We supply parts and sub-assemblies to garden-machine brands from our own lines. Two customers now want a complete robotic lawn mower for private gardens.

1. Volume is 100,000 a year on our own assembly lines. Tooling made for this product is welcome. Drives, cutter and electronics must be buildable and testable aside.
2. It mows a lawn of 600 m² within a day, without a buried boundary wire. It must know its place under trees and beside walls, see people, pets and toys ahead, and be reachable by phone beyond the range of the house's Wi-Fi.
3. It mows for 2.5 hours on one charge.
4. The owner sets the cutting height by hand from 25 to 50 mm, in steps of 10 mm or finer. The cutter must give way over roots and stones.
5. It climbs a slope of 40% on grass and crosses edging 35 mm high.
6. It measures at most 600 mm long, 460 mm wide and 320 mm high, so that it fits under our dock's roof. It weighs at most 12 kg and is carried with one hand.
7. It stays outdoors all season, in sun and rain, and is hosed clean: IPX6.
8. It meets IEC 60335-2-107: a manual stop on top, a removable disabling device, a stop when it is lifted or touches something, and a cutter at rest within 2 seconds.
9. It backs into our existing dock between two sprung contacts, one on each side, 215 mm above the ground and 190 mm apart, each with 10 mm of spring travel. The dock supplies 25.2 V at up to 2.5 A.
10. The owner changes blades, and a dealer changes the battery, with ordinary screwdrivers or keys and without opening the electronics' housing.

# The design

## What the lawn asks for

- **Slope.** At 12 kg and 40%, gravity pulls with 118 N x 0.37 = 44 N. Rolling drag of a tenth of the load adds 11 N. On two wheels of 102 mm radius that is 55 x 0.102 / 2 = 2.8 N m each.
- **Energy.** I budget 50 W on average, so 2.5 h needs 125 Wh. The dock's 25.2 V suits six lithium cells in series, 21.6 V nominal, which makes 5.8 Ah. I take a 6.1 Ah pack.
- **Area.** A cut 190 mm wide at 0.53 m/s covers 0.10 m²/s, or 900 m² per charge before overlap and turns.
- **Shock.** One wheel takes three times the weight of the finished 10.6 kg, 310 N, at the tyre's outer edge.

## Layout: weight over the driven wheels

Two rear wheels drive and steer by their difference in speed, so the mower turns on the spot. Two casters carry the nose. The battery lies in a bay under the rear axle, between the hub motors, which puts about two thirds of the weight on the driven wheels.

| Choice | Taken | Rejected, and why |
|---|---|---|
| Wheel drive | Direct hub motor, 2.8 N m rated, 6 N m peak, 50 rpm | A 3,000 rpm motor needs 60:1, three spur stages that wear and take every kerb shock. It is lighter, but weight here gives grip |
| Cutter | Disc with five swinging blades | A rigid steel bar 190 x 40 x 2 holds about 18 J at 3,000 rpm; one 2.6 g blade holds under 1 J and folds back |
| Deck guide | Four parallel arms, 90 mm long | A vertical slide, bumped 126 mm ahead of its axis with friction of 0.3, jams unless its guide is 76 mm long. With 45 mm of travel it needs 121 mm; the housing has 119 mm inside |
| Height setting | Screw of 50 mm lead | A lead of 2 mm locks itself but takes 15 turns for 30 mm |
| Position | Three cameras and satellite receiver | Satellites alone fail under trees and beside walls; cameras alone find few marks on an open lawn |

## A deck that rises without opening the seal

The cutter motor stands in a cup that hangs on the arms from a bracket inside the housing. A thin rubber bellows closes the gap between cup and housing. Over the full travel the arms swing from 10 degrees down to 19 degrees up, and the deck shifts 5 mm forward; a fork on the cup slides on the height nut's slider to allow this.

The knob covers 25 to 55 mm in 216 degrees, with a click every 5 mm. The steep screw doesn't lock itself. A deck of about 0.75 kg turns it with 7.4 N x 50 / 2π = 0.06 N m. The spring plunger holds at least 11 N x 13.3 mm = 0.15 N m. That is enough at rest, but a deck dropping 15 mm brings 0.11 J against about 20 N x 2 mm = 0.04 J per click, so the setting can jump and needs a firmer lock. Five ramps ahead of the guard lift the deck by up to 15 mm, while the slider rises along the nut's sleeve.

The 0.25 N m motor gives 79 W at 3,000 rpm. Each blade pulls on its shoulder screw with 0.0026 kg x 0.077 m x 314² = 20 N.

## Wheels on fixed hollow axles

The stator sits on a fixed axle, and the leads run inside it, potted at the inner end. Two 6001 bearings straddle the stator. The shock of 310 N acts 62 mm outside the mount: 19.2 N m on a 12 mm axle with a 6 mm bore (159 mm³) gives 121 MPa, about half the yield of 303 stainless, before the nut's preload. That and the pull on the mount's screws in the plastic tub have still to be worked out. A plate on the axle's flats and a locked M12 nut hold the motor's reaction.

## Signals through closed walls

Tub and lid close on a 3.2 mm silicone cord in a groove 2.4 mm deep, squeezed by a quarter, with 16 screws outside it. Bumper, casters and safety key carry magnets, which sensors inside read through the closed wall or, at the casters, through a soft cap. The stop button's two magnets act on a coated board on top of the lid, whose two leads pass grommets. A caster drops 6 mm when the nose is lifted; a lift by the tail handle needs a sensor of its own.

The bumper moves 3 mm against two springs. That stores about 0.04 J, while the mower at full speed carries 1.5 J, so it only reports a touch. The cameras have to slow the mower first.

The camera head stands on the nose, with lenses 257 mm above the ground and the outer two 80 mm apart. Its die-cast frame takes up the processor's heat. The satellite antenna lies under the plastic roof of the tail. A 4G modem in the head reaches beyond the house's Wi-Fi.

## Materials and processes at 100,000 a year

| Pieces | Material | Process | What it asks of the shape |
|---|---|---|---|
| Tub, lid, hatch, cup, guard | PP-GF30 | Injection moulding | Draft; slides for axle seats and pivots |
| Shell, bumper, skirts, head covers | ASA, for sunlight | Injection moulding | Partings along edges, gates hidden |
| Rims; tyres | PA6-GF30; TPU | Moulding, overmoulding | Lugs in two rows, parted between them |
| Hub and cutter housings, axle mounts, camera frame | Aluminium A380 | Die casting, then machining | Draft; bearing seats turned with their joint face |
| Axles, cutter shaft, spindle | Stainless 303 | Turning | Steps that fall toward the ends |
| Blades | Stainless 420 | Stamping, hardening, grinding | Flat, two edges |
| Arms | Acetal | Moulding, reaming | Cored sides, solid eyes |
| Bellows; grommets, keypad keys | EPDM; silicone | Compression moulding | Undercuts that strip |

Motor kits, bearings, shaft seals, cameras, battery, antennas and fasteners are bought.

## Leads, assembly and service

The cutter's cable hangs in a slack loop for the deck's travel. Leads to the lid have service loops, so the lid can lie beside the tub while plugged in. Those that leave through its roof pass slit grommets, in holes that their plugs clear.

Hub motors, cutter, vision module and lid are built aside. The tub takes axle mounts and hub motors, then bellows, bracket, deck and arms, then casters and boards. The lid closes it from above. Underbody, skirts, shell, knob and vision module follow, then wheels, guard, disc, battery and hatch. Guard and cutter sleeve close the housing, and the hatch closes the bay; only then are both ready for a leak test.

Blades come off from below with one screw each. Six screws free the hatch, and the pack slides off a fixed plug. A bare hole round that plug would open the electronics to the bay, so the plug's flange closes it on an O-ring. The bay breathes into the housing through a membrane in its roof.

## Check against the brief

| Need | Verdict |
|---|---|
| 1. Volume, units built aside | Units met; line rates to be tested |
| 2. 600 m² a day | Met: 900 m² gross per charge, with time for a second run |
| 2. Position, obstacles, phone | To be tested |
| 3. 2.5 h | To be tested: 132 Wh / 50 W = 2.6 h with a new pack, but the 50 W is a budget. Missed once the pack falls below 95%, or is charged no further because of the diode behind the strips, or once the wheel brakes draw more than 132 / 2.5 - 50 = 2.8 W, so it must be larger and heavier |
| 4. Height | Range met: 25 to 55 mm in 5 mm steps; keeping it after a drop needs the firmer lock |
| 4. Giving way | Met at the ramps, with 15 mm of float. **Missed** beside them: they span 67 mm of the guard's 204 mm, and elsewhere a stone strikes the upright skirt; its whole front must slope, clear of the casters |
| 5. 40% slope | Torque met: 2.5 of 2.8 N m at 10.6 kg. Grip on wet grass to be tested |
| 5. 35 mm edging | **Missed** |
| 6. Size, mass | Met: 525 x 413 x 285 mm, 10.6 kg. The handle at the tail is 120 mm long inside, since 76 mm is tight for a gloved hand; a driver reaches the two lid screws under it through its well and two slots |
| 7. IPX6 | To be tested |
| 7. A season in the sun | Not shown: the tail's PP-GF30 and the tyres need grades stabilised against sunlight, and the heat in pack, housing and head must be worked out |
| 8. Safety standard, 2 s stop | To be tested; stop on a tail lift **missed**. The bumper slides only backward; a sensor for touches from the side or in reverse must be worked out |
| 9. Dock | Met when centred: at mid-length the strips are 198 mm apart and 215 mm up, so they press each contact in by 4 mm; their slope of 10 degrees spreads the contacts. Further than 4 mm off centre one contact is lost; whether the mower backs in that closely is to be tested |
| 10. Service | Blades: met. Battery: met; with the hatch off, the plug's flange and the breather's membrane keep the electronics' housing closed |

The edging is the main weakness. Grip limits the push to about 55 N (0.8 x 69 N on the driven wheels). With 17 N on one caster of 38 mm radius, that climbs about 27 mm; with both casters at once, about 18 mm. The guard does clear 35 mm: from the lowest cut of 25 mm it lifts to 38 mm, where a cut of 20 mm would leave it at 33 mm. To climb as high the casters need 38 x 35 / 18 = 74 mm radius and a higher, longer nose. The grip of 0.8, and whether the driven wheels' lugs catch the edge, must still be tried.

Two dangers remain. Without gears the mower can roll on a slope when switched off, and at full speed an unseen obstacle is hit harder than the bumper can cushion. Each hub motor needs a spring-applied brake of over 44 x 0.102 / 2 = 2.2 N m, released by current. The bumper needs a longer, softer stroke for the 1.5 J; its length and force on a child have to be worked out.

## It still rolls away and knocks too hard

None of these changes is in the model below yet. Brakes, bumper and the sensors for a tail lift and for touches from the side or in reverse hold up its release for safety; casters, skirt, pack and height lock for the brief. The larger casters swing 36 mm wider, which takes about 72 of the 75 mm left up to 600 mm. Pivoting 104 mm out with 25 mm of trail, they also sweep to 104 - 25 - 74 = 5 mm from the middle, where the deck arms' bracket stands, so it must move. Whether bracket, sloping skirt, larger pack and longer bumper stroke still fit has to be laid out, and whether brakes, casters, nose and pack keep to the 1.4 kg left up to 12 kg.

design.py (build123d, millimetres) builds the pieces and their assembly, and ends with product, the parts list, where each made piece names the folder of its shop programs. Its other words: bodies: what moves as one, the first standing still; joins: how the copies of a body hold; joints: a tree, each at 0 in the pose drawn; holds_by: the pair that keeps a setting, or hand, or load; lifted: off the floor for this move; stops: copies that meet at the end of a range; loops: pins that close a linkage; couples: gears, screws, belts and cables; followers: pushed along until they touch; rolls: how it runs on the floor; springs: their two ends; cables: drawn only; order: each copy with the way it comes from, and how far; show: about six seconds of the product at work; along: threaded on before the wire is fixed; slings: cloth or cord fast to two bodies; yearly: how many are made in a year; spec: the ratings, loads, sizes and flows of such a product; drives: what moves each axis. Part 1 of 4:

FILE: design.py
"""Robotic lawn mower: two hub-driven wheels, two casters, a floating disc of five blades and a three-camera head.

x points to the mower's left, -y ahead and z up, from the ground under the rear axle.
Outlines are lists of corners (u, v, radius); a half outline is closed by its mirror image.
"""

import functools
import math

from build123d import *


WALL = 3  # large mouldings
THIN = 2.5  # trim and head
GAP = 0.5  # seam between two covers
BOND = 0.1  # adhesive layer
DRAFT = 1
SHUT_OFF = 3  # lean of the edges along which a mould's halves shut
COVE, THIN_COVE, SMALL_COVE = WALL / 2, THIN / 2, 1  # radii of the inside corners between walls
SIDE, FRONT = Plane.YZ, Plane.XZ  # (y, z) seen along x; (x, z) seen along -y

# Thread-forming screws: shank, pilot hole, boss and clearance hole
SMALL, SMALL_PILOT, SMALL_BOSS, SMALL_CLEAR = 2.9, 2.3, 6, 3.2
USUAL, PILOT, BOSS, CLEAR = 3.5, 2.8, 7.5, 4
M4_CLEAR, M3_CLEAR, INSERT_D, INSERT_LONG = 4.5, 3.4, 5, 6
MAGNET_D, MAGNET_T, MAGNET_SEAT, BUSH_SEAT = 5, 3, 5.1, 9.92
BOARD_T = 1.6
CORD, CORD_DEEP, CORD_WIDE = 1.5, 1.15, 2  # face O-rings and their grooves

# Shell: y, crown z, then x and z of the crease, the cheek's two handles and its foot
SHELL_ROWS = [
    (-420, 126, 68, 118, 72, 117, 75, 115, 77, 112),
    (-419, 146, 76, 139, 78, 133, 80, 123, 81, 112),
    (-407, 159, 81, 152, 87, 144, 97, 128, 99, 112),
    (-387, 174, 85, 169, 107, 158, 151, 131, 155, 112),
    (-355, 196, 87, 192, 117, 180, 181, 135, 184, 112),
    (-310, 218, 88, 214, 122, 201, 198, 145, 202, 112),
    (-255, 236, 84, 231, 119, 220, 198, 158, 202, 114),
    (-200, 246, 77, 240, 114, 229, 198, 168, 202, 118),
    (-159, 250, 71, 244, 107, 231, 196, 173, 202, 124),
    (-135, 252, 67, 245, 96, 232, 190, 175, 200, 130),
    (-121, 254, 66, 246, 85, 233, 127, 203, 146, 138),
    (-90, 257, 67, 249, 85, 234, 107, 214, 114, 160),
    (-30, 258, 70, 250, 86, 240, 99, 226, 104, 180),
    (30, 253, 70, 247, 82, 242, 89, 232, 92, 195),
    (65, 250, 69, 245, 76, 240, 81, 230, 84, 205),
    (72, 242, 62, 238, 69, 233, 76, 226, 79, 206),
    (75, 214, 55, 212, 62, 211, 68, 209, 70, 206),
]
SHELL_EDGE = [(-440, 121), (-335, 121, 200), (-250, 129, 600), (-124, 150, 10), (-88, 183, 30), (-27, 198, 2), (-23, 220, 4), (52, 233, 3), (58, 224, 2), (100, 224)]  # lower edge, from the side
SHELL_ARCH = [(110, 110), (98, 121, 20), (80, 134, 20)]  # lower edge over the bumper's brow
SHELL_POSTS = [(97, -380, 140), (182, -285, 121), (180, -160, 140)]  # x, y and foot of the screw bosses
SHELL_PEG = (45, 22)  # locates the tail on the lid
REBATE = 1.5  # under lights and badge
PANEL = [(64, -374, 22), (65, -280, 900), (58, -190, 900), (47, -29, 22)]
ENGRAVED = 0.4  # depth of ticks and shallow recesses
PILLARS, PILLAR_SEAT = [(30, -340, 205.5), (34, -296, 224)], 9  # the lid bears the panel under the vision module: x, y and top of the panel's boss
BEZEL = [(123, -339, 0.5), (146, -319, 12), (150, -255, 400), (146, -185, 8), (118, -172, 2), (121, -250, 900)]
LENS = [(127.5, -321, 1), (140, -309, 8), (143.5, -250, 400), (141.5, -193, 5), (122, -185, 2), (125, -250, 900)]
GATE_RELIEF = (3, 7, 1.4)  # a notch in a rebate's wall, for the stub of the inlay's gate: width, length and corner
BEZEL_RELIEF, LENS_RELIEF, BADGE_RELIEF, STATUS_RELIEF = (148.7, -255, 0), (142.4, -250, 0), (-8.5, -407.2, 90), (0, -221.1, 90)  # place and angle
LIGHT_BOARD_AT, LIGHT_BOARD, LIGHT_SCREWS = (122, -252, 188), (24, 64), [(-7, -26), (-7, 26)]
BADGE = [(-26, -408, 1), (9, -408, 1), (24, -397, 1), (12, -386, 1), (-21, -389, 1)]  # a plain plate

# Underbody, skirts and bumper
GROUND_GAP, BELT_Z, NOSE_Z = 52, 78, 102
BELT = [(72, -397), (86, -404), (201, -396, 116), (202.5, -190, 300), (198, -128, 22), (100, -108)]
UNDERBODY = [
    (GROUND_GAP, [(72, -384), (86, -388), (193, -385, 107), (198, -190, 300), (192, -133, 20), (100, -114)]),
    (BELT_Z, BELT),
    (90, [(72, -411), (86, -409), (201.5, -398, 117), (203, -190, 300), (198.5, -127.5, 22), (100, -107.5)]),
    (130, [(72, -412), (86, -410), (202.5, -399, 118), (204, -190, 300), (199.5, -126.5, 22), (100, -106.5)]),
]
NOSE_ARCH = [(94, BELT_Z), (70, NOSE_Z, 12)]
COMB_PITCH, COMB_TEETH = 20, 9
COMB_TOOTH = [(55, -396, 2), (58, -399, 2.1), (73, -407, 2.6), (89, -408, 3.2)]  # z, front edge, thickness
CORNER, CORNER_RIBS = (90, -282), [(8, 114), (25, 114), (44, 114)]  # centre; angle from ahead and reach
TUB_POSTS = [(42, -345), (112, -232), (113, -146)]  # underbody to tub
SKIRT_LEAN, SKIRT_END, SKIRT_EAR_T = 4, 128, 3
SKIRT_FRONT = [(-350, BELT_Z), (-333, 86, 20), (-323, 104, 40), (-320, 121.6)]
STRIP_LONG, STRIP_HIGH, STRIP_TILT, STRIP_AT, STRIP_PEGS = 122, 12, 5.6, (196.5, -257, 121), 42
STRIP_DIMPLE = (12, 3, 1.4, 49)  # length, width, corner and place
BUMPER = [(0, -417, 800), (201, -399, 119), (203.5, -280)]
BUMPER_BULGE = [(79, 4.5), (87, 0), (113, 0), (120, 3.5), (135, 4)]  # z, inset
BUMPER_TOP, BUMPER_FOOT = [(215, 118.5), (96, 118.5, 20), (77, 129.5, 20)], [(72, 105.5, 14), (97, 81, 14), (215, 81)]
BUMPER_END = [(-362, 79), (-337, 88, 20), (-327, 105, 40), (-324, 125)]
BROW, BROW_Y = ([(120, 68), (87, 136)], [(71, 121.5), (69, 126.5)]), -423  # outline at its root and at its crest
BROW_CEILING = [(-426, 123.5), (-411, 128), (-411, 140), (-394, 140)]  # of the room behind the brow, whose top ends in a square land
BUMPER_TRAVEL, GUIDE_X, GUIDE_Z, GUIDE_D, GUIDE_BLOCK, SPRING_SEAT, FEELER_X = 3, 50, 115, 8, (-401, -388), 413, 25
GUIDE_WIDE, GUIDE_GUSSET = 26, [(-389, 112), (-385, 112), (-362, GROUND_GAP), (-389, GROUND_GAP)]

# Chassis
FLOOR_Z, RIM_Z, BAY_Z, BAY_FRONT = 97, 128, 46, -56
TUB = [(62, -372, 15), (122, -335, 20), (122, -135, 15), (94, -100, 20), (94, 8, 60), (85, 62, 14)]
TUB_DRAFT, LID_LEAN, SEAL_ROOM, SEAL_DEEP, SEAL_CORD = 1.2, 4, 4.2, 2.4, 3.2
SEAL_Z = RIM_Z - SEAL_DEEP / 2
LID_SCREWS = [(38, -381.5), (105, -356.5), (131.5, -292), (131.5, -212), (131.5, -145), (103.5, -70), (98.5, 37.5), (50, 71.5)]
PLINTH_Z, LID_TOP = 151, 222
DOME = [(70, -328, 20), (70, -135, 20), (112, -92), (112, 80)]
LID_ROOF = [(-390, 168), (-225, LID_TOP, 40), (-5, LID_TOP, 40), (40, 231, 20), (90, 231)]
BATTERY, BATTERY_Y, BATTERY_ROOF, BATTERY_PLAY = (134, 76, 48), 3, 95, 1.6
HATCH_SCREWS, GASKET_T, GASKET_FREE, GASKET_WIDE = [(45, -46), (45, 51), (77.5, 3)], 2, 3, 4
BATTERY_PAD, BATTERY_PLUG, PLUG_DEEP, PLUG_LEAD_IN, PLUG_EARS = (60, 20, 4.5), (16, 8, 19), 6, 1, 16.5
PLUG_RING, PLUG_FLANGE, PLUG_COLLAR, PLUG_BACK = 22, 28, 28.6, 5  # O-ring, flange and the tub's collar under it; height of the plug's back over the collar
VISION_GROMMET, KEYPAD_GROMMET, RAIN_GROMMET, LIGHT_GROMMET = (46, -200), (8, -22), (-46, -200), (55, -158)
GROMMET_D, CABLE_D, WIRE_D, WIRE_PITCH, LEAD_BUSH_D, HUB_LEAD_D, HUB_LEAD_PITCH = 10, 3, 1.2, 2.6, 7, 1.5, 1.8
LEAD_HOLE = (0, -24)  # in the battery box's roof
BAY_BREATHER = (45, -8, BATTERY_ROOF + WALL + 1)  # in the same roof
BATTERY_TOP = BAY_Z - GASKET_T + BATTERY[2]
PLUG_SEAT = BATTERY_TOP - PLUG_DEEP + BATTERY_PLUG[2]
MAIN_BOARD_AT, MAIN_BOARD, MAIN_SCREWS = (0, 4, 112), (128, 116, 3, 0, -6), [(56, -36), (56, 32)]
HALL_BOARD, HALL_SCREWS, LIFT_BOARD_Z, BUMP_BOARD_AT = (16, 46), (13, 27), 134.5, (FEELER_X, -365, 118)
HALL_PLUG, LIGHT_PLUG, KEYPAD_PLUG = (0, 37), (-6, 0), (0, -55)
KEYPAD_WIRES = {"keypad": ["+3V3", "GND", "STOP_A", "STOP_B", "STATUS"], "keys": ["KEY1", "KEY2", "KEY3", "POWER"]}  # two leads, whose plugs pass the grommets' holes
SOCKETS = {  # on the main board
    "battery": (0, -56), "thermistor": (-13, -58), "charging": (-57, -46), "sounder": (-25, -59),
    "left wheel": (44, 4), "left wheel sensors": (44, 13), "right wheel": (-44, 4), "right wheel sensors": (-44, 13), "cutter": (30, -20), "cutter sensors": (26, -9),
    "lift left": (48, -59), "lift right": (-48, -59), "bump left": (36, -59), "bump right": (-36, -59),
    "keypad": (-27, 46), "keys": (-15, 46), "vision": (20, 46), "rain": (-38, 46), "light left": (48, 46), "light right": (-48, 46), "GNSS antenna": (34, 44),
}
VISION_SOCKETS = {"main": (11, 12), "lamp": (-2, 12), "antenna": (-12, 11), "radio": (41.5, 11), "camera 1": (-38, -10), "camera 2": (0, -10), "camera 3": (38, -10)}
SOUNDER_AT, SOUNDER_D, SOUNDER_HIGH, SOUNDER_EARS, SOUNDER_RING = (-75, -250), 36, 9, 22, 32

# Tail
VENT, VENT_X = [(-25, 135, 4), (14, 135, 4), (12, 170, 5), (-22, 174, 6)], 106
BREATHER_AT, BREATHER_D = (92.4, -5.5, 162), 5
HOLDER_AT, HOLDER_TILT, HOLDER_LONG, HOLDER_HIGH, HOLDER_FRONT, HOLDER_SLOPE = (91, 9, 215.5), 9, 60, 13, 13, 10
HOLDER_SCREWS, HOLDER_SEAT, HOLDER_LEAD, PAD_GAP, PAD_FREE, PAD_BOSS = (-20, 4), 3.4, -8, 1.3, 2, 5.8
CONTACT = (50, 7, 0.76)
LABEL = [(-8, 180, 2), (36, 180, 2), (36, 207, 2), (-8, 200, 2)]  # recess for the rating plate
HANDLE, HANDLE_Y, HANDLE_WALL, HANDLE_BAR = [(80, 172, 8), (72, 218, 10)], 90, 3.4, (120, 12, 14)  # the bar's length, depth and height
KEY_AT, KEY_D, KEY_LONG = (0, 62, 111), 14, 15  # safety key
GNSS_AT, GNSS_PLATE, GNSS_PATCHES, GNSS_PATCH_T, GNSS_CAN = (0, 20, 210), (70, 56, 3), (35, 25), 4, (24, 24, 4)  # satellite antenna under the lid's roof: top of its ground plate, the two patches and the amplifier's can
GNSS_SCREWS, GNSS_PEGS, GNSS_PEG_HOLE, GNSS_LEAD_D = [(30, -22), (30, 22)], [(30, 8), (-30, -8)], 3, 1.37

# Top
SPINE = [(49, -267.5, 2), (45, -152, 3), (16, -108, 4)]
SPINE_ROOF = [(-275, 30, 252), (-205, 22, 265.5), (-150, 17, 271.5), (-100, 17, 268)]  # y, half width and z of the flat
SPINE_SCREWS, SPINE_FOOT, PANEL_SCREWS = [(30, -215), (30, -174)], 236, [(52, -180), (30, -38)]
SPINE_BLENDS = (6, 20)  # radii of the room's plan and of its ceiling's two creases
RAIN_AT, RAIN_Z, RAIN_GROOVE = (5, -243), 255, [(21, -263), (19, -228, 5)]
STATUS_WINDOW, STATUS_LAMPS = [(19, -222, 2), (14, -171, 2)], (-212, -202, -192, -182)
STOP = [(16, -164, 3), (31, -151, 3), (12, -121, 3)]
STOP_ROOF = [(-170, 274.5), (-147, 274.5, 30), (-110, 269)]
STOP_Y, STOP_CUP, STOP_COLLAR, STOP_TRAVEL, STOP_MAGNET, STOP_MAGNET_Z, STOP_SEAT = -142, 270, 263, 4, (17, -149), 251.2, 246
KEYS, KEY_HEAD, KEY_TOP = [(31, -90), (31, -59)], 13, 256.6
KEY_FOOT, KEY_WEB, KEY_SQUEEZE, KEY_GAP = (8.6, 10.2, 1.8), 0.5, 0.3, 0.5  # the key's foot ring: inner and outer radius and height
KEYPAD_Z, KEY_SWITCH, KEYPAD, KEYPAD_SCREWS = 242, 4.3, [(8, -218, 2), (8, -156, 2), (42, -156, 3), (42, -47, 3)], [(34, -112), (16, -52)]
KNOB_Y, KNOB_D, KNOB_NECK, KNOB_UNDER, KNOB_TOP, KNOB_FLUTES, KNOB_FOOT = -83, 42, 29, 269, 285, 20, 239.4
COLLAR_D, COLLAR_TOP = 35, 261
HEIGHT_STEP, HEIGHT_TICK = 5, (20, 24, 0.8)  # a click and a tick for each step of the cutting height; the ticks' radii and width

# Vision module
FOOT = [(17, -358), (24, -370), (45, -370), (55, -357), (55, -268)]
FOOT_ROOF = [(-373, 196.5, 192), (-344, 214, 205), (-329, 222, 212), (-265, 236, 233)]  # y, z of the top and of its edge
PEDESTAL = [(208, [(22, -333), (40.5, -346), (45, -346), (52, -318), (52, -268.5)]), (237, [(22, -332), (39.5, -338), (43.5, -338), (47, -318), (47, -269.5)])]
PEDESTAL_ROOM = [(200, [(23, -330.7), (41.8, -345), (43.4, -345), (49.5, -317), (49.5, -271)]), (234.5, [(23, -329.5), (40.2, -336), (41.6, -336), (44.7, -317), (44.7, -272)])]
PEDESTAL_RECESS, PEDESTAL_RIM = [(56, -315), (56, -273)], 2  # in both sides, inside a rim
LAMP, LAMP_Y, LAMP_Z = (38, 8), -331.3, 227.5
FOOT_SCREW, HEAD_SCREW = (33.5, -358, 195.5), (34, -278, 231)  # x, y, top of the panel's boss
HEAD_Z, HEAD_SEAM, HEAD_TOP, HEAD_FRONT, HEAD_BACK, FACE_Y = 237, 267, 277, -329, -268, -343
HEAD_SIDE = [(47, HEAD_Z), (58.5, 245), (59, HEAD_SEAM), (45, HEAD_TOP)]
HEAD_FACE = [(44, 241), (55, 250), (55, 264), (44, 273)]
HEAD_CAP, CAP_NOTCHES, CAP_NOTCH_PITCH = (46, 32, -303, 4.5), 11, 3  # width, length, y, height
HEAD_LAP, LAP_WALL, LAP_LONG = THIN + GAP, 1.5, 4  # a lip inside each seam, and sealant in the gap round it
FOOT_SPRUE, SPRUE_POCKET = (0, -314), (8, 0.7)  # the foot's sprue, and the diameter and depth of the tray's pocket over its stub
HEAD_BREATHER, RADIO_ANTENNA = (-21.5, -279), (33, -303)
CAMERA_PITCH, CAMERA_Z, CAMERA_D, LENS_RING, GLASS_T = 40, 257, 14, 18, 2
CAMERA_LONG, CAMERA_SEAT, CAMERA_PEG, PEG_D = 13, 327.5, (8.2, 6.2), 2.5
HEAD_LEAD_X, HEAD_LEAD_Y = 8, -279  # where the leads rise into the head
VISION_PLUG_AT, VISION_PLUG_D, VISION_PLUG_LONG, VISION_PLUG_GRIP = (5, HEAD_LEAD_Y, 211), 9, 32, 10
TONGUE_END = -287  # of the camera carrier
VISION_BOARD_AT, VISION_BOARD, VISION_SCREWS = (0, -303, 246.5), (96, 36), [(22, -11), (22, 11)]

# Drive wheel and hub motor: z runs along the axle from the mower's middle
WHEEL_R, TREAD_R, WHEEL_IN, WHEEL_OUT, LUGS = 102, 92.5, 148, 203, 15
WHEEL_MID = (WHEEL_IN + WHEEL_OUT) / 2
RIM_R, RIM_OUT, WEB_Z, RIM_RIBS = 88, 199, 190, 12
RING_R, RING_Z, RING_TABS, HOOK_R = (78.5, 87), 201, 3, 76.5
RING_CHAMFER, HOOK_WIDE, HOOK_ROOT = 0.7, 8.6, 203  # the chamfer clears the cap's cove
RING_TAB, RING_TAB_Z = [(68, -5.5), (80, -11), (85.8, -11), (85.8, 11), (80, 11), (68, 5.5)], 203.05
CAP_FACE = [(0, 205), (33, 205), (33.5, 204.4), (34.5, 204.4), (35, 205), (37, 204.4), (41, 197.5), (43, 197.5), (55, 203), (78, 203), (78.2, 201, SMALL_COVE), (86, 201)]
WHEEL_SCREW_R, WHEEL_SCREWS, WHEEL_TAP, HUB_SCREW_R, HUB_SCREWS, HUB_RING = 26, 6, 8.2, 65.5, 6, 118
HUB_BORE, HUB_JOINT, STACK_Z, STACK, STATOR_R, STATOR_SLOTS, ROTOR_POLES = 116, 156, 165, 15, 52, 27, 30
INNER_BEARING, OUTER_BEARING, WHEEL_SEAT = 154, 182, 13.99  # bearings 6001, 12 x 28 x 8, and the radius of their N7 seats
AXLE_D, AXLE_PITCH, AXLE_BORE, AXLE_END, AXLE_FLATS, STATOR_SEAT, STATOR_FLAT, STATOR_HUB, AXLE_LEAD = 12, 1.25, 6, 79, 10, 15, 6.5, 172, 167
MOUNT_FACE, MOUNT_NOSE, SPIGOT_D, SPIGOT_END, PLATE_Z, PLATE, MOUNT_SCREWS = 102, 141, 24, 88.5, 90, (16.5, 21, 1.9), (22, 11)

# Caster
CASTER_AT, TRAIL, CASTER_R, CASTER_WIDE = (104, -308), 25, 38, 36
CROWN_Z, TOWER_TOP, TOWER_D, TOWER_RIB, STEM_D, STEM_FOOT, STEM_TOP, CASTER_DROP = 92, 119, 15.5, 113, 7.8, 78, 131, 6
PIN_D, PIN_GRIP, PIN_GROOVE, JOURNAL_GROOVE, CLIP_T, STEM_GROOVE, STEM_CLIP_T = 6, 45.8, 5, 6, 0.7, 7, 0.9  # grooves for DIN 6799 clips
STEM_CLIP = TOWER_TOP + 1 + CASTER_DROP

# Cutting deck, drawn at a cutting height of 40
DECK_Y, CUT_Z, CUT_RANGE, FLOAT, BLADES = -165, 40, 15, 15, 5
BLADE, BLADE_R, BLADE_PIVOT, BLADE_HOLE, BLADE_BEVEL, DISC_R, GUARD_R = (35, 18, 0.61), 68.5, 9, 6, 22, 77.5, 102
DISC_Z, DISC_HUB_Z, DISC_SCREW_R = 41.2, 50, 13.5
RAMPS, RAMP_PITCH, RAMP_LONG, RAMP_ANGLE = 5, 16, 24, 35
CUP_R, CUP_Z, CUP_TOP, BOOT_T, BOOT_SQUEEZE, GUARD_SCREW_R, GUARD_SPACER, MOTOR_SCREW_R, MOTOR_TAP, MOTOR_RING = 39, 64, 173, 1.5, 0.4, 33, 6.4, 20, 6.2, 48
TURRET_R, TURRET_TOP, BRACKET_SCREW_R, BRACKET_SCREWS, CUP_NOTCH = 64, 112, 73, 9, 135
FOLDS, FOLD_WALL, FOLD_BEND = [(61.5, 108), (45, 102), (62.5, 96), (43.5, 90), (62.5, 84), (43, 78), (60, 72), (43, 66.5)], 0.8, 0.8  # the middle of the bellows' wall
ARM, ARM_T, ARM_X, LUG_Y, PIVOTS_Z, PIN_SEAT = 90, 6, 16.6, -210, (143, 175), 5.85
PIVOT_Y, PIVOT_TOP = LUG_Y - ARM, PIVOTS_Z[1] + 7
SLEEVE_D, CUTTER_SEAL, HUB_FOOT = 12, (19, 5), 46  # the shaft ends 1 short of the hub's foot, so that the screw clamps hub, sleeve and bearing
SHAFT_D, SHAFT_FLAT, SHAFT_END, HUB_TOP, LOWER_BEARING, UPPER_BEARING, CUTTER_SEAT = 8, 3.2, HUB_FOOT + 1, 58, 68, 96, 21.99 / 2  # bearings 608, 8 x 22 x 7, and the radius of their M7 seats
CUTTER_OD, CUTTER_STACK_Z, CUTTER_STACK, CUTTER_TOP, CUTTER_EAR_R, CUTTER_LEAD = 50, 83, 8, 101, 30, 18.3
LEAD, WORM_FLATS, WORM_CORNER, WORM_PLAY = 50, 10.8, 1.5, 0.1  # the worm is a twisted square, 14 over its corners
NUT_FOOT, NUT_Z, NUT_HIGH, NUT_D, NUT_BORE, ROD_X = 146, 148, 8, 18, 14.3, 27
KNOB_SWING, KNOB_CLICK = 360 * CUT_RANGE / LEAD, 360 * HEIGHT_STEP / LEAD
ROD_FOOT, ROD_LONG = NUT_Z - CUT_RANGE - 12, 70
FORK_Z, SLIDER, SLIDER_Z, SLIDER_TOP = CUP_TOP - WALL, 23, 164, 175.6
SPINDLE_D, JOURNAL_D, SPINDLE_FOOT, SPINDLE_SEAT, SPINDLE_TOP, KNOB_SEAT, KNOB_FLAT, END_WASHER = 8, 7.85, 110, 120, 270.5, 257, 3, (8.4, 16, 1.6)
DETENT_R, DETENT_D, DETENT_STROKE, DETENT_NOTCH = 13.3, 2.5, 2, 2.3
SPINDLE_CLIP = LID_TOP - WALL - 1.5  # upper side of the clip's groove
THREAD_TOP = SPINDLE_CLIP - CLIP_T - 0.1 - END_WASHER[2]  # the nut ends its travel on the spindle itself: up at a washer, down at the worm's collar
NUT_TOP, WORM_COLLAR = THREAD_TOP - CUT_RANGE, NUT_FOOT - CUT_RANGE


def slope(degrees):
    return math.tan(math.radians(degrees))


def whole(half):
    """A half outline and its mirror image."""
    return [*half, *((-c[0], *c[1:]) for c in reversed(half) if c[0])]


def both(spots):
    """Each spot on the left and on the right."""
    return [(side * s[0], *s[1:]) for s in spots for side in (1, -1)]


def circle_of(radius, count, start=0, x=0, y=0):
    return [(x + radius * math.cos(a := math.radians(start + 360 * k / count)), y + radius * math.sin(a)) for k in range(count)]


def oblong(wide, long, radius=0, x=0, y=0):
    return [(x + a * wide / 2, y + b * long / 2, radius) for a, b in ((-1, -1), (1, -1), (1, 1), (-1, 1))]


def outline(corners, z=0, inset=0, at=Plane.XY):
    """The sketch of an outline at height z over the plane, moved inward by inset."""
    points = [Vector(c[0], c[1], z) for c in corners]
    hand = math.copysign(1, sum(a.X * b.Y - a.Y * b.X for a, b in zip(points, points[1:] + points[:1])))
    turns = []
    for k, (p, corner) in enumerate(zip(points, corners)):
        a, b = (p - points[k - 1]).normalized(), (points[(k + 1) % len(points)] - p).normalized()
        p += Vector(-a.Y - b.Y, a.X + b.X) * (hand * inset / (1 + a.dot(b)))
        if len(corner) > 2 and corner[2]:
            radius = max(corner[2] - inset * hand * math.copysign(1, a.cross(b).Z), 0.3)
            half = math.acos(a.dot(b)) / 2
            turns.append([p - a * radius * math.tan(half), p + (b - a).normalized() * radius * (1 / math.cos(half) - 1), p + b * radius * math.tan(half)])
        else:
            turns.append([p])
    edges = []
    for turn, following in zip(turns, turns[1:] + turns[:1]):
        edges += [Edge.make_three_point_arc(*turn)] if len(turn) == 3 else []
        edges.append(Edge.make_line(turn[-1], following[0]))
    return at * Face(Wire(edges))


def lofted(*sketches, ruled=True):
    return Solid.make_loft([s.outer_wire() for s in sketches], ruled)


def block(corners, start, end, inset=0, draft=DRAFT, at=Plane.XY):
    """An outline drawn from start to end; it narrows on the way by the draft."""
    if not draft:
        return Solid.extrude(outline(corners, start, inset, at), at.z_dir * (end - start))
    return lofted(outline(corners, start, inset, at), outline(corners, end, inset + abs(end - start) * slope(draft), at))


def post(x, y, start, end, d, draft=DRAFT, at=Plane.XY):
    """A round boss or core pin, d across at start; it narrows toward end by the draft."""
    plane = Plane(at.from_local_coords((x, y, start)), at.x_dir, at.z_dir * math.copysign(1, end - start))
    long = abs(end - start)
    return Solid.make_cone(d / 2, d / 2 - long * slope(draft), long, plane) if draft else Solid.make_cylinder(d / 2, long, plane)


def pilot(x, y, start, end, d=PILOT, at=Plane.XY):
    """The cored hole for a thread-forming screw."""
    return post(x, y, start, end, d, 0.5, at)


def hole(x, y, start, end, d, at=Plane.XY):
    return post(x, y, start, end, d, 0, at)


def section(profile):
    """The sketch of a turned profile of corners (r, z)."""
    return outline(profile, at=Plane.XZ)


def turned(profile, x=0, y=0):
    return Solid.revolve(section(profile), 360, Axis.Z).moved(Location((x, y, 0)))


def blind_thread(x, y, start, way, deep, d=4, pitch=0.7):
    """A tapped hole with its drilled run-out and the drill's point."""
    r, end = (d - pitch) / 2, deep + 1.6 * pitch
    return turned([(u, start + way * v) for u, v in ((0, 0), (d / 2, 0), (d / 2, deep), (r, deep), (r, end), (0, end + 0.6 * r))], x, y)


def ring_groove(bore, face, over=0, x=0, y=0):
    """The groove for an O-ring of that bore in a face that looks up; it runs on by over above the face."""
    inner, floor, lean = bore / 2 - 0.15, face - CORD_DEEP, (CORD_DEEP + over) * slope(3)
    return turned([(inner, floor), (inner + CORD_WIDE, floor), (inner + CORD_WIDE + lean, face + over), (inner - lean, face + over)], x, y)


def under(line, drop=0, reach=260):
    """All that lies under a line (y, z) seen from the side."""
    return block([*((c[0], c[1] - drop, *c[2:]) for c in line), (line[-1][0], -20), (line[0][0], -20)], -reach, reach, draft=0, at=SIDE)


def ahead(line):
    """All that lies ahead of a rising line (y, z) seen from the side."""
    return block([*line, (line[-1][0], 260), (-460, 260), (-460, 20), (line[0][0], 20)], -260, 260, draft=0, at=SIDE)


def copies_round(shape, count, start=0):
    return [shape.rotate(Axis.Z, start + 360 * k / count) for k in range(count)]


def with_mirror(shapes):
    return [*shapes, *(s.mirror(Plane.YZ) for s in shapes)]


def sharp_edges(solid, inside, where=lambda middle: True):
    """The edges at which two faces meet in a sharp inside corner, or in an outside one; where picks them by their middles."""
    beside = {}
    for face in solid.faces():
        for edge in face.edges():
            beside.setdefault(edge, []).append(face.normal_at(edge @ 0.5))
    corners = [(edge, *normals) for edge, normals in beside.items() if len(normals) == 2 and where(edge @ 0.5)]
    return [edge for edge, a, b in corners if a.get_angle(b) > 45 and solid.is_inside(edge @ 0.5 + (a - b) * 0.05) == inside]


def coved(room, radius, where):
    """A room with its edges rounded: cut from a body, it leaves round inside corners."""
    return room.solid().fillet(radius, sharp_edges(room.solid(), False, where))


def shell_row(t):
    """The shell's row at t, on the cubic B-spline whose control rows are SHELL_ROWS."""
    spans = len(SHELL_ROWS) - 3
    knots, k = [0, 0, 0, *range(spans + 1), spans, spans, spans], min(max(int(t), 0), spans - 1)
    rows = [list(r) for r in SHELL_ROWS[k:k + 4]]
    for step in (1, 2, 3):
        for j in range(3, step - 1, -1):
            share = (t - knots[j + k]) / (knots[j + k + 4 - step] - knots[j + k])
            rows[j] = [a + (b - a) * share for a, b in zip(rows[j - 1], rows[j])]
    return rows[3]


def hood_point(t, s):
    y, crown, x, z, *_ = shell_row(t)
    return Vector(x * s, y, crown + (z - crown) * s * s)


def cheek_point(t, s):
    y, _, *handles = shell_row(t)
    weights = [(1 - s) ** 3, 3 * s * (1 - s) ** 2, 3 * s * s * (1 - s), s ** 3]
    return Vector(sum(w * x for w, x in zip(weights, handles[::2])), y, sum(w * z for w, z in zip(weights, handles[1::2])))


@functools.cache
def shell_section(t):
    """Points and normals across the hood and down the left cheek."""
    def sample(point, s):
        return point(t, s), (point(t, s + 0.01) - point(t, s - 0.01)).cross(point(t + 0.01, s) - point(t - 0.01, s)).normalized()
    return [sample(hood_point, k / 2) for k in range(3)], [sample(cheek_point, k / 8) for k in range(9)]


@functools.cache
def skin(inset=0):
    """The body under the shell's outer face, or under a face that lies inset below it."""
    spans, wires = len(SHELL_ROWS) - 3, []
    for t in [*(k / 3 for k in range(3 * spans - 2)), *(spans - k / 9 for k in range(7, -1, -1))]:
        hood, cheek = shell_section(t)
        above, beside = hood[-1][1], cheek[0][1]
        mitre = (above + beside) / (1 + above.dot(beside))
        top = [p - (n + (mitre - above) * (j / 2)) * inset for j, (p, n) in enumerate(hood)]
        side = [p - (n + (mitre - beside) * (1 - j / 8)) * inset for j, (p, n) in enumerate(cheek)]
        if t in (0, spans):
            top, side = ([Vector(p.X, top[0].Y, p.Z) for p in line] for line in (top, side))
        other = lambda line: [Vector(-p.X, p.Y, p.Z) for p in reversed(line)]
        lines = (other(side), other(top)[:-1] + top, side)
        wires.append(Wire([*(Edge.make_spline(line, parameters=list(range(len(line)))) for line in lines), Edge.make_line(side[-1], lines[0][0])]))
    return Solid.make_loft(wires)


def patch(corners, top, bottom, inset=0):
    """The layer of the shell's surface between two depths, inside an outline seen from above."""
    return ((block(corners, 150, 290, inset, 0) - under(SHELL_EDGE)) & skin(top)) - skin(bottom)


def gate_relief(x, y, angle):
    return block(oblong(*GATE_RELIEF), 150, 290, draft=0).moved(Location((x, y), angle))


# ---------------------------------------------------------------- shell and its trim

def shell_underside():
    """What lies under the shell's lower edge."""
    return [under(SHELL_EDGE), block(whole(SHELL_ARCH), 395, 440, draft=0, at=FRONT)]


def light_spots():
    x, y, z = LIGHT_BOARD_AT
    return both([(x + u, y + v, z) for u, v in LIGHT_SCREWS])


def make_shell():
    bosses = [post(x, y, z, 240, BOSS, -0.6) for x, y, z in both(SHELL_POSTS)]
    bosses += [post(x, y, 234, 262, 4, -DRAFT) for x, y in both([SHELL_PEG])]
    bezel_seat, badge_seat = (block(corners, 150, 290, -0.3, 0).fuse(gate_relief(*spot)) for corners, spot in ((BEZEL, BEZEL_RELIEF), (BADGE, BADGE_RELIEF)))
    with BuildPart() as shell:
        add(skin())
        for room in (*shell_underside(), skin(WALL)):
            add(room, mode=Mode.SUBTRACT, clean=False)
        add(clipped(bosses), clean=False)
        add([rebate - skin(REBATE) for rebate in (*with_mirror([bezel_seat]), badge_seat)], mode=Mode.SUBTRACT, clean=False)
        add([block(whole(PANEL), 170, 290, draft=0), *with_mirror([block(LENS, 165, 290, 2, 0)])], mode=Mode.SUBTRACT, clean=False)
        add([pilot(x, y, z, z + 32) - outside_wall(WALL) for x, y, z in both(SHELL_POSTS)], mode=Mode.SUBTRACT, clean=False)
    return shell.part


def mirror_outline(corners):
    return [(-c[0], *c[1:]) for c in corners]


def clipped(bosses):
    """Bosses cut off inside the shell's wall."""
    return [boss - outside_wall() for boss in bosses]


@functools.cache
def outside_wall(depth=WALL - 0.8):
    return block(oblong(460, 560, y=-170), 135, 300, draft=0) - skin(depth) - under(SHELL_EDGE)


def make_light_bezel(side=1):
    with BuildPart() as bezel:
        add(patch(BEZEL, -0.3, REBATE - BOND))
        add(block(LENS, 150, 290, -0.15, 0).fuse(gate_relief(*LENS_RELIEF)), mode=Mode.SUBTRACT)
        if side < 0:
            mirror(about=Plane.YZ, mode=Mode.REPLACE)
    return bezel.part


def make_light_bezel_right():
    return make_light_bezel(-1)


def make_light_lens(side=1):
    with BuildPart() as lens:
        add(patch(LENS, 0, REBATE - BOND))
        if side < 0:
            mirror(about=Plane.YZ, mode=Mode.REPLACE)
    return lens.part


def make_light_lens_right():
    return make_light_lens(-1)


def make_badge():
    with BuildPart() as badge:
        add(patch(BADGE, -0.3, REBATE - BOND))
    return badge.part


def height_ticks():
    (inner, outer, wide), steps = HEIGHT_TICK, CUT_RANGE // HEIGHT_STEP
    tick = block(oblong(wide, outer - inner, y=(inner + outer) / 2), 250, 270, draft=0)
    return Compound([tick.moved(Location((0, KNOB_Y), k * KNOB_CLICK)) for k in range(-steps, steps + 1)]) - skin(ENGRAVED)


def make_top_panel():
    seats, pillars, (inner, outer, high) = both([FOOT_SCREW, HEAD_SCREW]), both(PILLARS), KEY_FOOT
    foot = KEYPAD_Z + BOARD_T + high - KEY_SQUEEZE
    rings = [post(x, y, foot, 270, 2 * outer + 1, -DRAFT) - post(x, y, foot, 270, 2 * inner + 0.4) for x, y in both(KEYS)]  # press the keys' feet on the board
    with BuildPart() as panel:
        add(patch(whole(PANEL), 0, WALL, GAP))
        add(clipped([*(post(x, y, LID_TOP, 270, BOSS, -0.6) for x, y in both(PANEL_SCREWS)), *rings]), clean=False)
        add([*panel_seats(seats, 12), *panel_seats(pillars, PILLAR_SEAT), post(0, KNOB_Y, COLLAR_TOP, 250, COLLAR_D, -DRAFT) - skin(WALL - 0.8)], clean=False)
        holes = [post(0, KNOB_Y, COLLAR_TOP, 240, KNOB_NECK + 1.6, -DRAFT), block(whole(STOP), 240, 270, -3.2, 0), block(oblong(40, 24, 5, y=HEAD_LEAD_Y - 5), 200, 240, draft=0), hole(0, RAIN_AT[1], 225, 250, 20)]
        holes += [block(oblong(2 * KEYPAD[0][0] + 4, 64, 3, y=KEYPAD[0][1] + 29), 230, 260, draft=0)]  # for the status lamps
        holes += [post(x, y, foot, 270, KEY_HEAD + 0.3, -DRAFT) for x, y in both(KEYS)] + [hole(x, y, 230, 260, BOSS + 2.5) for x, y in both(SPINE_SCREWS)]
        holes += [pilot(x, y, LID_TOP, 260) & skin(WALL) for x, y in both(PANEL_SCREWS)] + [hole(x, y, z, z - 9, INSERT_D) for x, y, z in seats]
        holes += [post(x, y, z, z - PILLAR_SEAT, CLEAR, -DRAFT) for x, y, z in pillars]
        add(holes, mode=Mode.SUBTRACT, clean=False)
        add(height_ticks(), mode=Mode.SUBTRACT, clean=False)
    return panel.part


def panel_seats(seats, deep):
    """Bosses above and below the panel, under the vision module."""
    return [part for x, y, z in seats for part in (post(x, y, z, z - 14, 9.5, -DRAFT) - skin(WALL - 0.8), post(x, y, z - deep, z + 2, 9.5, -DRAFT) & skin(0.8))]


def spine_roof(drop, blend=0):
    return lofted(*(outline(whole([(55, 200), (55, z - drop - 4.5), (flat, z - drop, blend)]), -y, at=FRONT) for y, flat, z in SPINE_ROOF), ruled=False)


def spine_room():
    corner, blend = SPINE_BLENDS
    plan = whole([(x, y, corner) for x, y, _ in SPINE])
    return coved(block(plan, 215, 280, THIN, 2) & spine_roof(THIN, blend), THIN_COVE, lambda p: p.Z > SPINE_FOOT)


def make_spine():
    rain = oblong(24, 16, 3, y=RAIN_AT[1])
    with BuildPart() as spine:
        add(block(whole(SPINE), 215, 280, 0, 2) & spine_roof(0))
        add(spine_room(), mode=Mode.SUBTRACT)
        add(skin(-BOND), mode=Mode.SUBTRACT)
        inside = [block(whole(STOP), STOP_COLLAR, 280, -3, -DRAFT), block(rain, RAIN_Z - THIN, 270, -2, -DRAFT), *(post(x, y, SPINE_FOOT, 280, BOSS, -0.6) for x, y in both(SPINE_SCREWS))]
        add([s & spine_roof(1) for s in inside])
        add([block(whole(STOP), 255, 280, -0.4, -DRAFT), block(rain, RAIN_Z, 270, 0, -3), *(hole(x, y, 245, 260, 2.5) for x, y in both([RAIN_AT]))], mode=Mode.SUBTRACT)
        add([pilot(x, y, SPINE_FOOT, 275) & spine_roof(THIN) for x, y in both(SPINE_SCREWS)], mode=Mode.SUBTRACT)
        add([block(whole(STATUS_WINDOW), 250, 280, draft=0).fuse(gate_relief(*STATUS_RELIEF)) - spine_roof(REBATE - BOND), block(whole(STATUS_WINDOW), 250, 280, 2.5, 0)], mode=Mode.SUBTRACT)
        groove = block(whole(RAIN_GROOVE), 245, 280, draft=0) - block(whole([(RAIN_GROOVE[0][0], RAIN_GROOVE[0][1] - 3), RAIN_GROOVE[1]]), 245, 280, 1.5, 0)
        add(groove - spine_roof(2 * ENGRAVED), mode=Mode.SUBTRACT)
    return spine.part


def make_status_window():
    with BuildPart() as window:
        add(block(whole(STATUS_WINDOW), 250, 280, 0.15, 0) & spine_roof(0))
        add(spine_roof(REBATE - 2 * BOND), mode=Mode.SUBTRACT)
    return window.part


def make_rain_electrode():
    with BuildPart() as electrode:
        revolve(section([(0, 1.6), (1.9, 1.6), (2.4, 1.1), (2.4, 0), (1.28, 0), (1.28, -6.6), (1, -7), (0, -7)]), Axis.Z)
    return electrode.part


def make_stop_button():
    corners, legs = whole(STOP), both([STOP_MAGNET])
    with BuildPart() as button:
        loft([outline(corners, STOP_COLLAR), outline(corners, STOP_ROOF[0][1] - 2, 0.3), outline(corners, STOP_ROOF[0][1] + 0.5, 2)], ruled=True)
        add(under(STOP_ROOF), mode=Mode.INTERSECT)
        extrude(outline(corners, STOP_COLLAR - 2, -2.5), 2, dir=(0, 0, 1))  # flange under the spine's collar
        add(coved(block(corners, STOP_COLLAR - 2, 280, 2) & under(STOP_ROOF, THIN), SMALL_COVE, lambda p: p.Z > STOP_CUP - 2), mode=Mode.SUBTRACT)
        inside = [post(0, STOP_Y, STOP_SEAT - 6, 280, 6.6, -0.8), post(0, STOP_Y, STOP_CUP, 280, 12, -DRAFT), *(post(x, y, STOP_MAGNET_Z, 280, 8, -DRAFT) for x, y in legs)]
        add([boss & under(STOP_ROOF, 1) for boss in inside])  # stem, spring seat and the magnets' legs
        add([pilot(0, STOP_Y, STOP_SEAT - 6, STOP_CUP, 3.6), *(pilot(x, y, STOP_MAGNET_Z, STOP_CUP + 1, 4) for x, y in legs)], mode=Mode.SUBTRACT)
        add([post(x, y, STOP_MAGNET_Z + MAGNET_T, STOP_MAGNET_Z, MAGNET_SEAT, -DRAFT) for x, y in legs], mode=Mode.SUBTRACT)
    return button.part


def make_key():
    """A solid head on a thin conical web; its plunger stands clear of the switch."""
    high, r, (inner, outer, foot), neck = KEY_TOP - KEYPAD_Z - BOARD_T, KEY_HEAD / 2, KEY_FOOT, KEY_SWITCH + 1.5
    with BuildPart() as key:
        revolve(section([(0, high), (r - 0.2, high, 1), (r, neck + KEY_WEB), (inner, foot + KEY_WEB / 2), (inner + KEY_WEB / 2, foot), (outer, foot), (outer + 0.1, 0), (inner - 0.3, 0), (inner - 0.4, foot),
                         (r - 0.3, neck), (2.5, neck), (2.2, KEY_SWITCH + KEY_GAP), (0, KEY_SWITCH + KEY_GAP)]), Axis.Z)
    return key.part

def make_knob():
    r, neck = KNOB_D / 2, KNOB_NECK / 2
    flats = with_mirror([block(oblong(4, 10, x=KNOB_FLAT + 2.05), KNOB_UNDER + 2, KNOB_SEAT - 1, 0, 0.6)])
    with BuildPart() as knob:
        revolve(section([(0, KNOB_UNDER + 2.5), (r - 3.7, KNOB_UNDER + 2.5), (r - 3.5, KNOB_TOP - 2.5), (r - 0.6, KNOB_TOP - 2.5), (r, KNOB_UNDER + 2), (r - 2, KNOB_UNDER), (neck + 0.3, KNOB_UNDER), (neck, KNOB_FOOT),
                         (neck - 2.6, KNOB_FOOT), (neck - 2.9, KNOB_UNDER), (7, KNOB_UNDER), (6.8, KNOB_SEAT), (0, KNOB_SEAT)]), Axis.Z)
        add([post(x, y, KNOB_UNDER + 2, KNOB_TOP, 4.2, -2) for x, y in circle_of(r + 0.9, KNOB_FLUTES, 180 / KNOB_FLUTES)], mode=Mode.SUBTRACT)
        add(post(0, 0, KNOB_SEAT, SPINDLE_TOP - 1, JOURNAL_D + 0.4, 0.5) - flats, mode=Mode.SUBTRACT)  # socket with two flats
        add(hole(0, 0, KNOB_SEAT, KNOB_TOP, M4_CLEAR), mode=Mode.SUBTRACT)
        add(block(whole([(1.6, r - 2), (0, r + 2.2, 0.4)]), KNOB_UNDER + 2, KNOB_TOP - 6))  # pointer
        notch = block(whole([(DETENT_NOTCH + 0.1, KNOB_FOOT - 0.1), (0, KNOB_FOOT + DETENT_NOTCH)]), -neck - 2, 5 - neck, draft=0, at=FRONT)
        add(copies_round(notch, round(360 / KNOB_CLICK)), mode=Mode.SUBTRACT)  # for the detent
    return knob.part


def make_knob_cap():
    """Its soft skirt grips in the knob; a thumbnail lifts it to reach the screw."""
    r, seat = KNOB_D / 2, KNOB_TOP - 2.5
    with BuildPart() as cap:
        revolve(section([(0, KNOB_TOP), (r - 7, KNOB_TOP), (r - 6.5, KNOB_TOP - 0.4), (r - 6, KNOB_TOP), (r - 3, KNOB_TOP), (r - 1.9, seat + 1), (r - 1.9, seat), (r - 3.25, seat), (r - 3.3, seat - 3), (r - 3.9, seat - 4),
                         (r - 5.3, seat - 4), (r - 5.5, seat + 0.3), (0, seat + 0.3)]), Axis.Z)
    return cap.part


# ---------------------------------------------------------------- vision module

def foot_roof(drop):
    return lofted(*(outline(whole([(57, 170), (57, edge - drop), (45, top - drop)]), -y, at=FRONT) for y, top, edge in FOOT_ROOF))


def vision_spots():
    return [(x, VISION_BOARD_AT[1] + y) for x, y in both(VISION_SCREWS)]


def lamp_opening():
    rebate = block(oblong(LAMP[0] + 0.4, LAMP[1] + 0.4, 1.2, y=LAMP_Z), -LAMP_Y, 400, draft=0, at=FRONT)
    relief = block(oblong(1.4, 5, 0.5, LAMP[0] / 2, LAMP_Z), -LAMP_Y, 400, draft=0, at=FRONT)  # for the stub of the window's gate
    return rebate.fuse(relief, block(oblong(LAMP[0] - 3, LAMP[1] - 3, 1, y=LAMP_Z), 329, 340, draft=0, at=FRONT))


def make_vision_foot():
    with BuildPart() as foot:
        add(block(whole(FOOT), 180, 240, 0, 1.5) & foot_roof(0))
        loft([outline(whole(half), z) for z, half in PEDESTAL], ruled=True)
        recessed = lofted(*(outline(whole(half), z, ENGRAVED) for z, half in PEDESTAL))
        add(block(whole(PEDESTAL_RECESS), PEDESTAL[0][0], HEAD_Z, draft=0) - [foot_roof(-PEDESTAL_RIM), recessed], mode=Mode.SUBTRACT)
        low, high = block(whole(FOOT), 179, 239, THIN, 1.5) & foot_roof(3.2), lofted(*(outline(whole(half), z) for z, half in PEDESTAL_ROOM))
        add([coved(low, THIN_COVE, lambda p: p.Z > 180 and p.Y < HEAD_LEAD_Y), coved(high, THIN_COVE, lambda p: p.Z > LAMP_Z)], mode=Mode.SUBTRACT)
        add(skin(-BOND), mode=Mode.SUBTRACT)
        add([post(x, y, z, 215, 11.5, -DRAFT) & foot_roof(1) for x, y, z in both([FOOT_SCREW])] + [post(x, y, z, HEAD_Z - 1, 9, -DRAFT) for x, y, z in both([HEAD_SCREW])])
        add([post(x, y, HEAD_Z - 12, HEAD_Z - 1, BOSS, -DRAFT) for x, y in vision_spots()])
        groove = block(whole([(22.5, -372), (21, -348)]), 190, 220, 0, -DRAFT) - block(whole([(18, -374), (18, -351)]), 190, 220)
        add(groove - foot_roof(1.4), mode=Mode.SUBTRACT)
        holes = [post(x, y, z + THIN, 220, 8, -DRAFT) for x, y, z in both([FOOT_SCREW])] + [post(x, y, z, z + 7, M4_CLEAR, -DRAFT) for x, y, z in both([FOOT_SCREW, HEAD_SCREW])]
        holes += [post(x, y, HEAD_Z, HEAD_Z - 10, PILOT + 0.1, 0.8) for x, y in vision_spots()] + [block(oblong(42, 12.6, 6, -6, HEAD_LEAD_Y), 230, 240, draft=0)]
        add([*holes, lamp_opening()], mode=Mode.SUBTRACT)
    return foot.part


def make_lamp_window():
    with BuildPart() as window:
        with BuildSketch():
            RectangleRounded(*LAMP, 1)
        extrude(amount=1.5)
    return window.part


def head_plan(half_width, z, back=0, front=0, corner=2):
    return outline(whole([(half_width, HEAD_FRONT + front), (half_width, HEAD_BACK - back, corner)]), z)


def tray_room():
    """The tray's inside, open to the front; the mould shuts along its sides and its front, so these lean."""
    (base, _), (hip, hip_z), _, _ = HEAD_SIDE
    low, high, half = hip_z + 1.5, HEAD_SEAM + 1, hip - THIN - 0.2
    lean = (high - low) * slope(SHUT_OFF)
    room = lofted(head_plan(base - 1, HEAD_Z + THIN, 3.6, -2, 3), head_plan(half, low, 3, -2.4, 3), head_plan(half + lean, high, THIN, -2.4 - lean))
    return coved(room, THIN_COVE, lambda p: p.Z < HEAD_Z + WALL and p.Y > HEAD_FRONT)


def cover_room():
    *_, (seam, _), (top, _) = HEAD_SIDE
    inset = HEAD_LAP + LAP_WALL
    room = lofted(head_plan(seam - inset + 0.1, HEAD_SEAM - LAP_LONG, inset - 0.1, -2.7), head_plan(seam - inset, HEAD_SEAM, inset, -2.5), head_plan(top - 1, HEAD_TOP - THIN, inset + 0.3, -2, 4))
    return coved(room, SMALL_COVE, lambda p: p.Z > HEAD_TOP - WALL and p.Y > HEAD_FRONT)


def carrier_tongue():
    """The tongue's body. Its top is level, since the die opens at a slant of one draft; its underside has twice the draft."""
    half, top, long = VISION_SCREWS[0][0] + 4.5, VISION_BOARD_AT[2], TONGUE_END - FACE_Y - GLASS_T - 1
    ends = ((-TONGUE_END, 0), (long - TONGUE_END, long * slope(0.6)))
    channel = lambda grow: [(half - 9 - 2 * grow, top - 2.5), (half - 8.5 - 2 * grow, top)]
    return lofted(*(outline(whole([(half + grow, HEAD_Z + 4 - 2 * grow), (half + grow, top), *reversed(channel(grow))]), y, at=FRONT) for y, grow in ends))


def make_head_tray():
    (base, _), (hip, hip_z), (seam, _), _ = HEAD_SIDE
    x, y, _ = HEAD_SCREW
    with BuildPart() as tray:
        loft([head_plan(base, HEAD_Z, 1.5, 0.5), head_plan(hip, hip_z, 0.5, 0.35), head_plan(seam, HEAD_SEAM)], ruled=True)
        add(tray_room(), mode=Mode.SUBTRACT)
        add([post(u, v, HEAD_SEAM - 8, HEAD_Z + 1, 8, -DRAFT) for u, v in both([(x, y)])] + [post(u, v, HEAD_Z + 4.2, HEAD_Z + 1, 8, -DRAFT) - carrier_tongue() for u, v in vision_spots()])
        holes = [post(u, v, HEAD_Z, HEAD_SEAM, M4_CLEAR, -0.5) for u, v in both([(x, y)])] + [post(u, v, HEAD_Z, HEAD_Z + 5, CLEAR, -DRAFT) for u, v in vision_spots()]
        add([block(oblong(2 * HEAD_LEAD_X + 14, 14, 6.5, y=HEAD_LEAD_Y), HEAD_Z + WALL, HEAD_Z + 1, 0, -DRAFT), post(*HEAD_BREATHER, HEAD_Z + 4, HEAD_Z + 1, 9, -DRAFT)])  # seats of grommets and breather
        holes += [hole(u, HEAD_LEAD_Y, HEAD_Z, HEAD_Z + WALL, GROMMET_D) for u in (-HEAD_LEAD_X, HEAD_LEAD_X)]
        add([*holes, hole(*HEAD_BREATHER, HEAD_Z, HEAD_Z + 4, BREATHER_D), post(*FOOT_SPRUE, HEAD_Z, HEAD_Z + SPRUE_POCKET[1], SPRUE_POCKET[0], 30)], mode=Mode.SUBTRACT)
    return tray.part


def make_head_cover():
    *_, (seam, _), (top, _) = HEAD_SIDE
    wide, long, y, high = HEAD_CAP
    cap, spots = oblong(wide, long, 5, y=y), both([HEAD_SCREW[:2]])
    with BuildPart() as cover:
        loft([head_plan(seam, HEAD_SEAM), head_plan(seam - 0.1, HEAD_SEAM + 1, 0.1, 0.05), head_plan(top, HEAD_TOP, 2, 0.3)], ruled=True)
        loft([outline(cap, HEAD_TOP), outline(cap, HEAD_TOP + high, 3)], ruled=True)
        loft([head_plan(seam - HEAD_LAP - ease, z, HEAD_LAP + ease, LAP_LONG + GAP + ease) for z, ease in ((HEAD_SEAM - LAP_LONG, 0.1), (HEAD_SEAM, 0))], ruled=True)
        add(cover_room(), mode=Mode.SUBTRACT)
        loft([outline(cap, HEAD_TOP - THIN, 1.5), outline(cap, HEAD_TOP + high - THIN, 4.4)], ruled=True, mode=Mode.SUBTRACT)
        add([turned([(0, HEAD_SEAM - 8), (4, HEAD_SEAM - 8), (4.2, HEAD_SEAM + 1), (5.8, HEAD_SEAM + 1.2), (6, HEAD_TOP - 1), (0, HEAD_TOP - 1)], u, v) for u, v in spots])
        holes = [post(u, v, HEAD_SEAM + 3, HEAD_TOP + 1, 7.6, -DRAFT) for u, v in spots] + [post(u, v, HEAD_SEAM - 8, HEAD_TOP, M4_CLEAR, -0.5) for u, v in spots]
        add([*holes, block(oblong(50, 5, 2, y=HEAD_FRONT + 5.5), HEAD_TOP - 0.6, HEAD_TOP + 1, draft=0)], mode=Mode.SUBTRACT)
        notches = [block(oblong(1.4, 4, 0, (k - CAP_NOTCHES // 2) * CAP_NOTCH_PITCH, y + long / 2 - 3), HEAD_TOP + high - 0.8, HEAD_TOP + high + 1, draft=0) for k in range(CAP_NOTCHES)]
        add([*notches, block(oblong(wide - 11, long - 11, 2, y=y - 1), HEAD_TOP + high - ENGRAVED, HEAD_TOP + high + 1, draft=0)], mode=Mode.SUBTRACT)
    return cover.part


def camera_spots():
    return [(k * CAMERA_PITCH, CAMERA_Z) for k in (-1, 0, 1)]


def peg_spots():
    return [(x + CAMERA_PEG[0], z + CAMERA_PEG[1]) for x, z in camera_spots()]


def camera_bores():
    """Reamed for the barrels, with a lead-in, and a hole beside each for the peg that clocks the camera."""
    web, d = -FACE_Y - GLASS_T - BOND, CAMERA_D + 0.03
    bores = [part for x, z in camera_spots() for part in (hole(x, z, CAMERA_SEAT, web, d, FRONT), post(x, z, CAMERA_SEAT, CAMERA_SEAT + 0.5, d + 0.8, 45, FRONT))]
    return bores + [hole(x, z, CAMERA_SEAT, CAMERA_SEAT + 4, PEG_D, FRONT) for x, z in peg_spots()]


def make_camera_carrier():
    """The head's front frame; its tongue carries the vision board and takes up its heat."""
    face, back, web = whole(HEAD_FACE), whole(HEAD_SIDE), -FACE_Y - GLASS_T - BOND
    lip, inside = (-HEAD_FRONT, -HEAD_FRONT - LAP_LONG), HEAD_LAP + LAP_WALL + 0.1
    with BuildPart() as carrier:
        loft([outline(back, -HEAD_FRONT, at=FRONT), outline(face, -FACE_Y, at=FRONT)], ruled=True)
        loft([outline(back, -HEAD_FRONT, inside, FRONT), outline(face, web - THIN, 1.5, FRONT)], ruled=True, mode=Mode.SUBTRACT)
        add(block(back, *lip, HEAD_LAP + 0.1, 2, FRONT) - block(back, *lip, inside, -2, FRONT))
        add(block(face, web, -FACE_Y, 1.5, 0, FRONT), mode=Mode.SUBTRACT)
        add([post(x, z, CAMERA_SEAT, web - 1, d, -2, FRONT) for spots, d in ((camera_spots(), CAMERA_D + 4.5), (peg_spots(), PEG_D + 3)) for x, z in spots])
        add(carrier_tongue())
        add([post(x, z, web, web - 0.8, LENS_RING, 20, FRONT) for x, z in camera_spots()], mode=Mode.SUBTRACT)
        add([*camera_bores(), *(hole(x, y, HEAD_Z, CAMERA_Z, CLEAR) for x, y in vision_spots())], mode=Mode.SUBTRACT)
    return carrier.part


# ---------------------------------------------------------------- underbody, skirts, bumper

def underbody_hull(inset, lift=0):
    return lofted(*(outline(whole(half), z + lift * (k == 0), inset - 0.4 * lift * (k == 0)) for k, (z, half) in enumerate(UNDERBODY)))


def over_underbody():
    """What lies over the underbody's upper edge."""
    return block([(-260, BELT_Z), *mirror_outline(NOSE_ARCH), *reversed(NOSE_ARCH), (260, BELT_Z), (260, 200), (-260, 200)], 392, 450, draft=0, at=FRONT).fuse(block(oblong(520, 340, y=-222), BELT_Z, 200, draft=0))


def underbody_openings():
    guard = block(oblong(2 * GUARD_R + 6, 2 * GUARD_R + 16, GUARD_R + 2, y=DECK_Y - 4), GROUND_GAP - 1, BELT_Z + 1, 0, -DRAFT)
    ramps = block(oblong((RAMPS - 1) * RAMP_PITCH + 10, 2 * (RAMP_LONG + 11), 6, y=DECK_Y - GUARD_R), GROUND_GAP - 1, BELT_Z + 1, 0, -DRAFT)
    return [guard.fuse(ramps), *(hole(x, y, GROUND_GAP - 1, GROUND_GAP + WALL + 1, 2 * (TRAIL + CASTER_R) - 1) for x, y in both([CASTER_AT]))]


def underbody_towers():
    """x, y and top of the hollow towers that screws pass through from below."""
    shell = [(x, y, z - SKIRT_EAR_T * (y > -350)) for x, y, z in SHELL_POSTS]
    return both([*((x, y, FLOOR_Z) for x, y in TUB_POSTS), *shell])


def bumper_stops():
    """Where the bumper's stop ribs meet the left guide: on its two side walls."""
    return [GUIDE_X + side * (GUIDE_WIDE - 4) / 2 for side in (1, -1)]


def make_underbody():
    tooth = lambda levels: lofted(*(outline([(-t / 2, y), (t / 2, y), (t / 2, levels[0][1] + 14), (-t / 2, levels[0][1] + 14)], z) for z, y, t in levels))
    comb = [tooth(COMB_TOOTH).moved(Location(((k - COMB_TEETH // 2) * COMB_PITCH, 0))) for k in range(COMB_TEETH)]
    ribs = [tooth([(54, -reach + 2, 2.4), (57, -reach, 2.5), (77, -reach - 1, 3.2)]).moved(Location(CORNER, angle)) for angle, reach in CORNER_RIBS]
    front, back = GUIDE_BLOCK
    guide = oblong(GUIDE_WIDE, back - front, 1, GUIDE_X, (front + back) / 2)
    gussets = [block(oblong(2.2, 40, 0, x, back + 15), GUIDE_Z, GROUND_GAP, 0, -0.5) & block(GUIDE_GUSSET, 0, 100, draft=0, at=SIDE) for x in bumper_stops()]
    with BuildPart() as body:
        add(underbody_hull(0))
        add([*comb, *with_mirror(ribs)])
        add([underbody_hull(3.4, WALL), over_underbody()], mode=Mode.SUBTRACT)
        add(underbody_openings(), mode=Mode.SUBTRACT)
        inside = [post(x, y, z, GROUND_GAP, 12, -0.7) for x, y, z in underbody_towers()]
        inside += with_mirror([block(guide, GUIDE_Z + 6.5, GROUND_GAP, 0, -0.5) - block(guide, GUIDE_Z + 7, GROUND_GAP, 2.6, 0.5), *gussets])  # bumper guides
        wall = underbody_hull(1.5, 1.5).fuse(block(oblong(500, 320, y=-260), UNDERBODY[-1][0] - 1, 150, draft=0))
        add([s & wall for s in inside])
        holes = [h for x, y, z in underbody_towers() for h in (post(x, y, z - WALL, GROUND_GAP - 1, 7.6, -0.7), hole(x, y, z, z - WALL, CLEAR))]
        add(holes + [hole(x, z, -back - 2, -front + 2, GUIDE_D + 0.7, FRONT) for x, z in both([(GUIDE_X, GUIDE_Z)])], mode=Mode.SUBTRACT)
    return body.part


def strip_plane():
    """On the floor of the left skirt's recess: x along the strip, z outward."""
    return Plane(STRIP_AT, (0, 1, 0), (1, 0, 0)).rotated((STRIP_TILT, 0, 0)).rotated((0, -SKIRT_LEAN, 0))
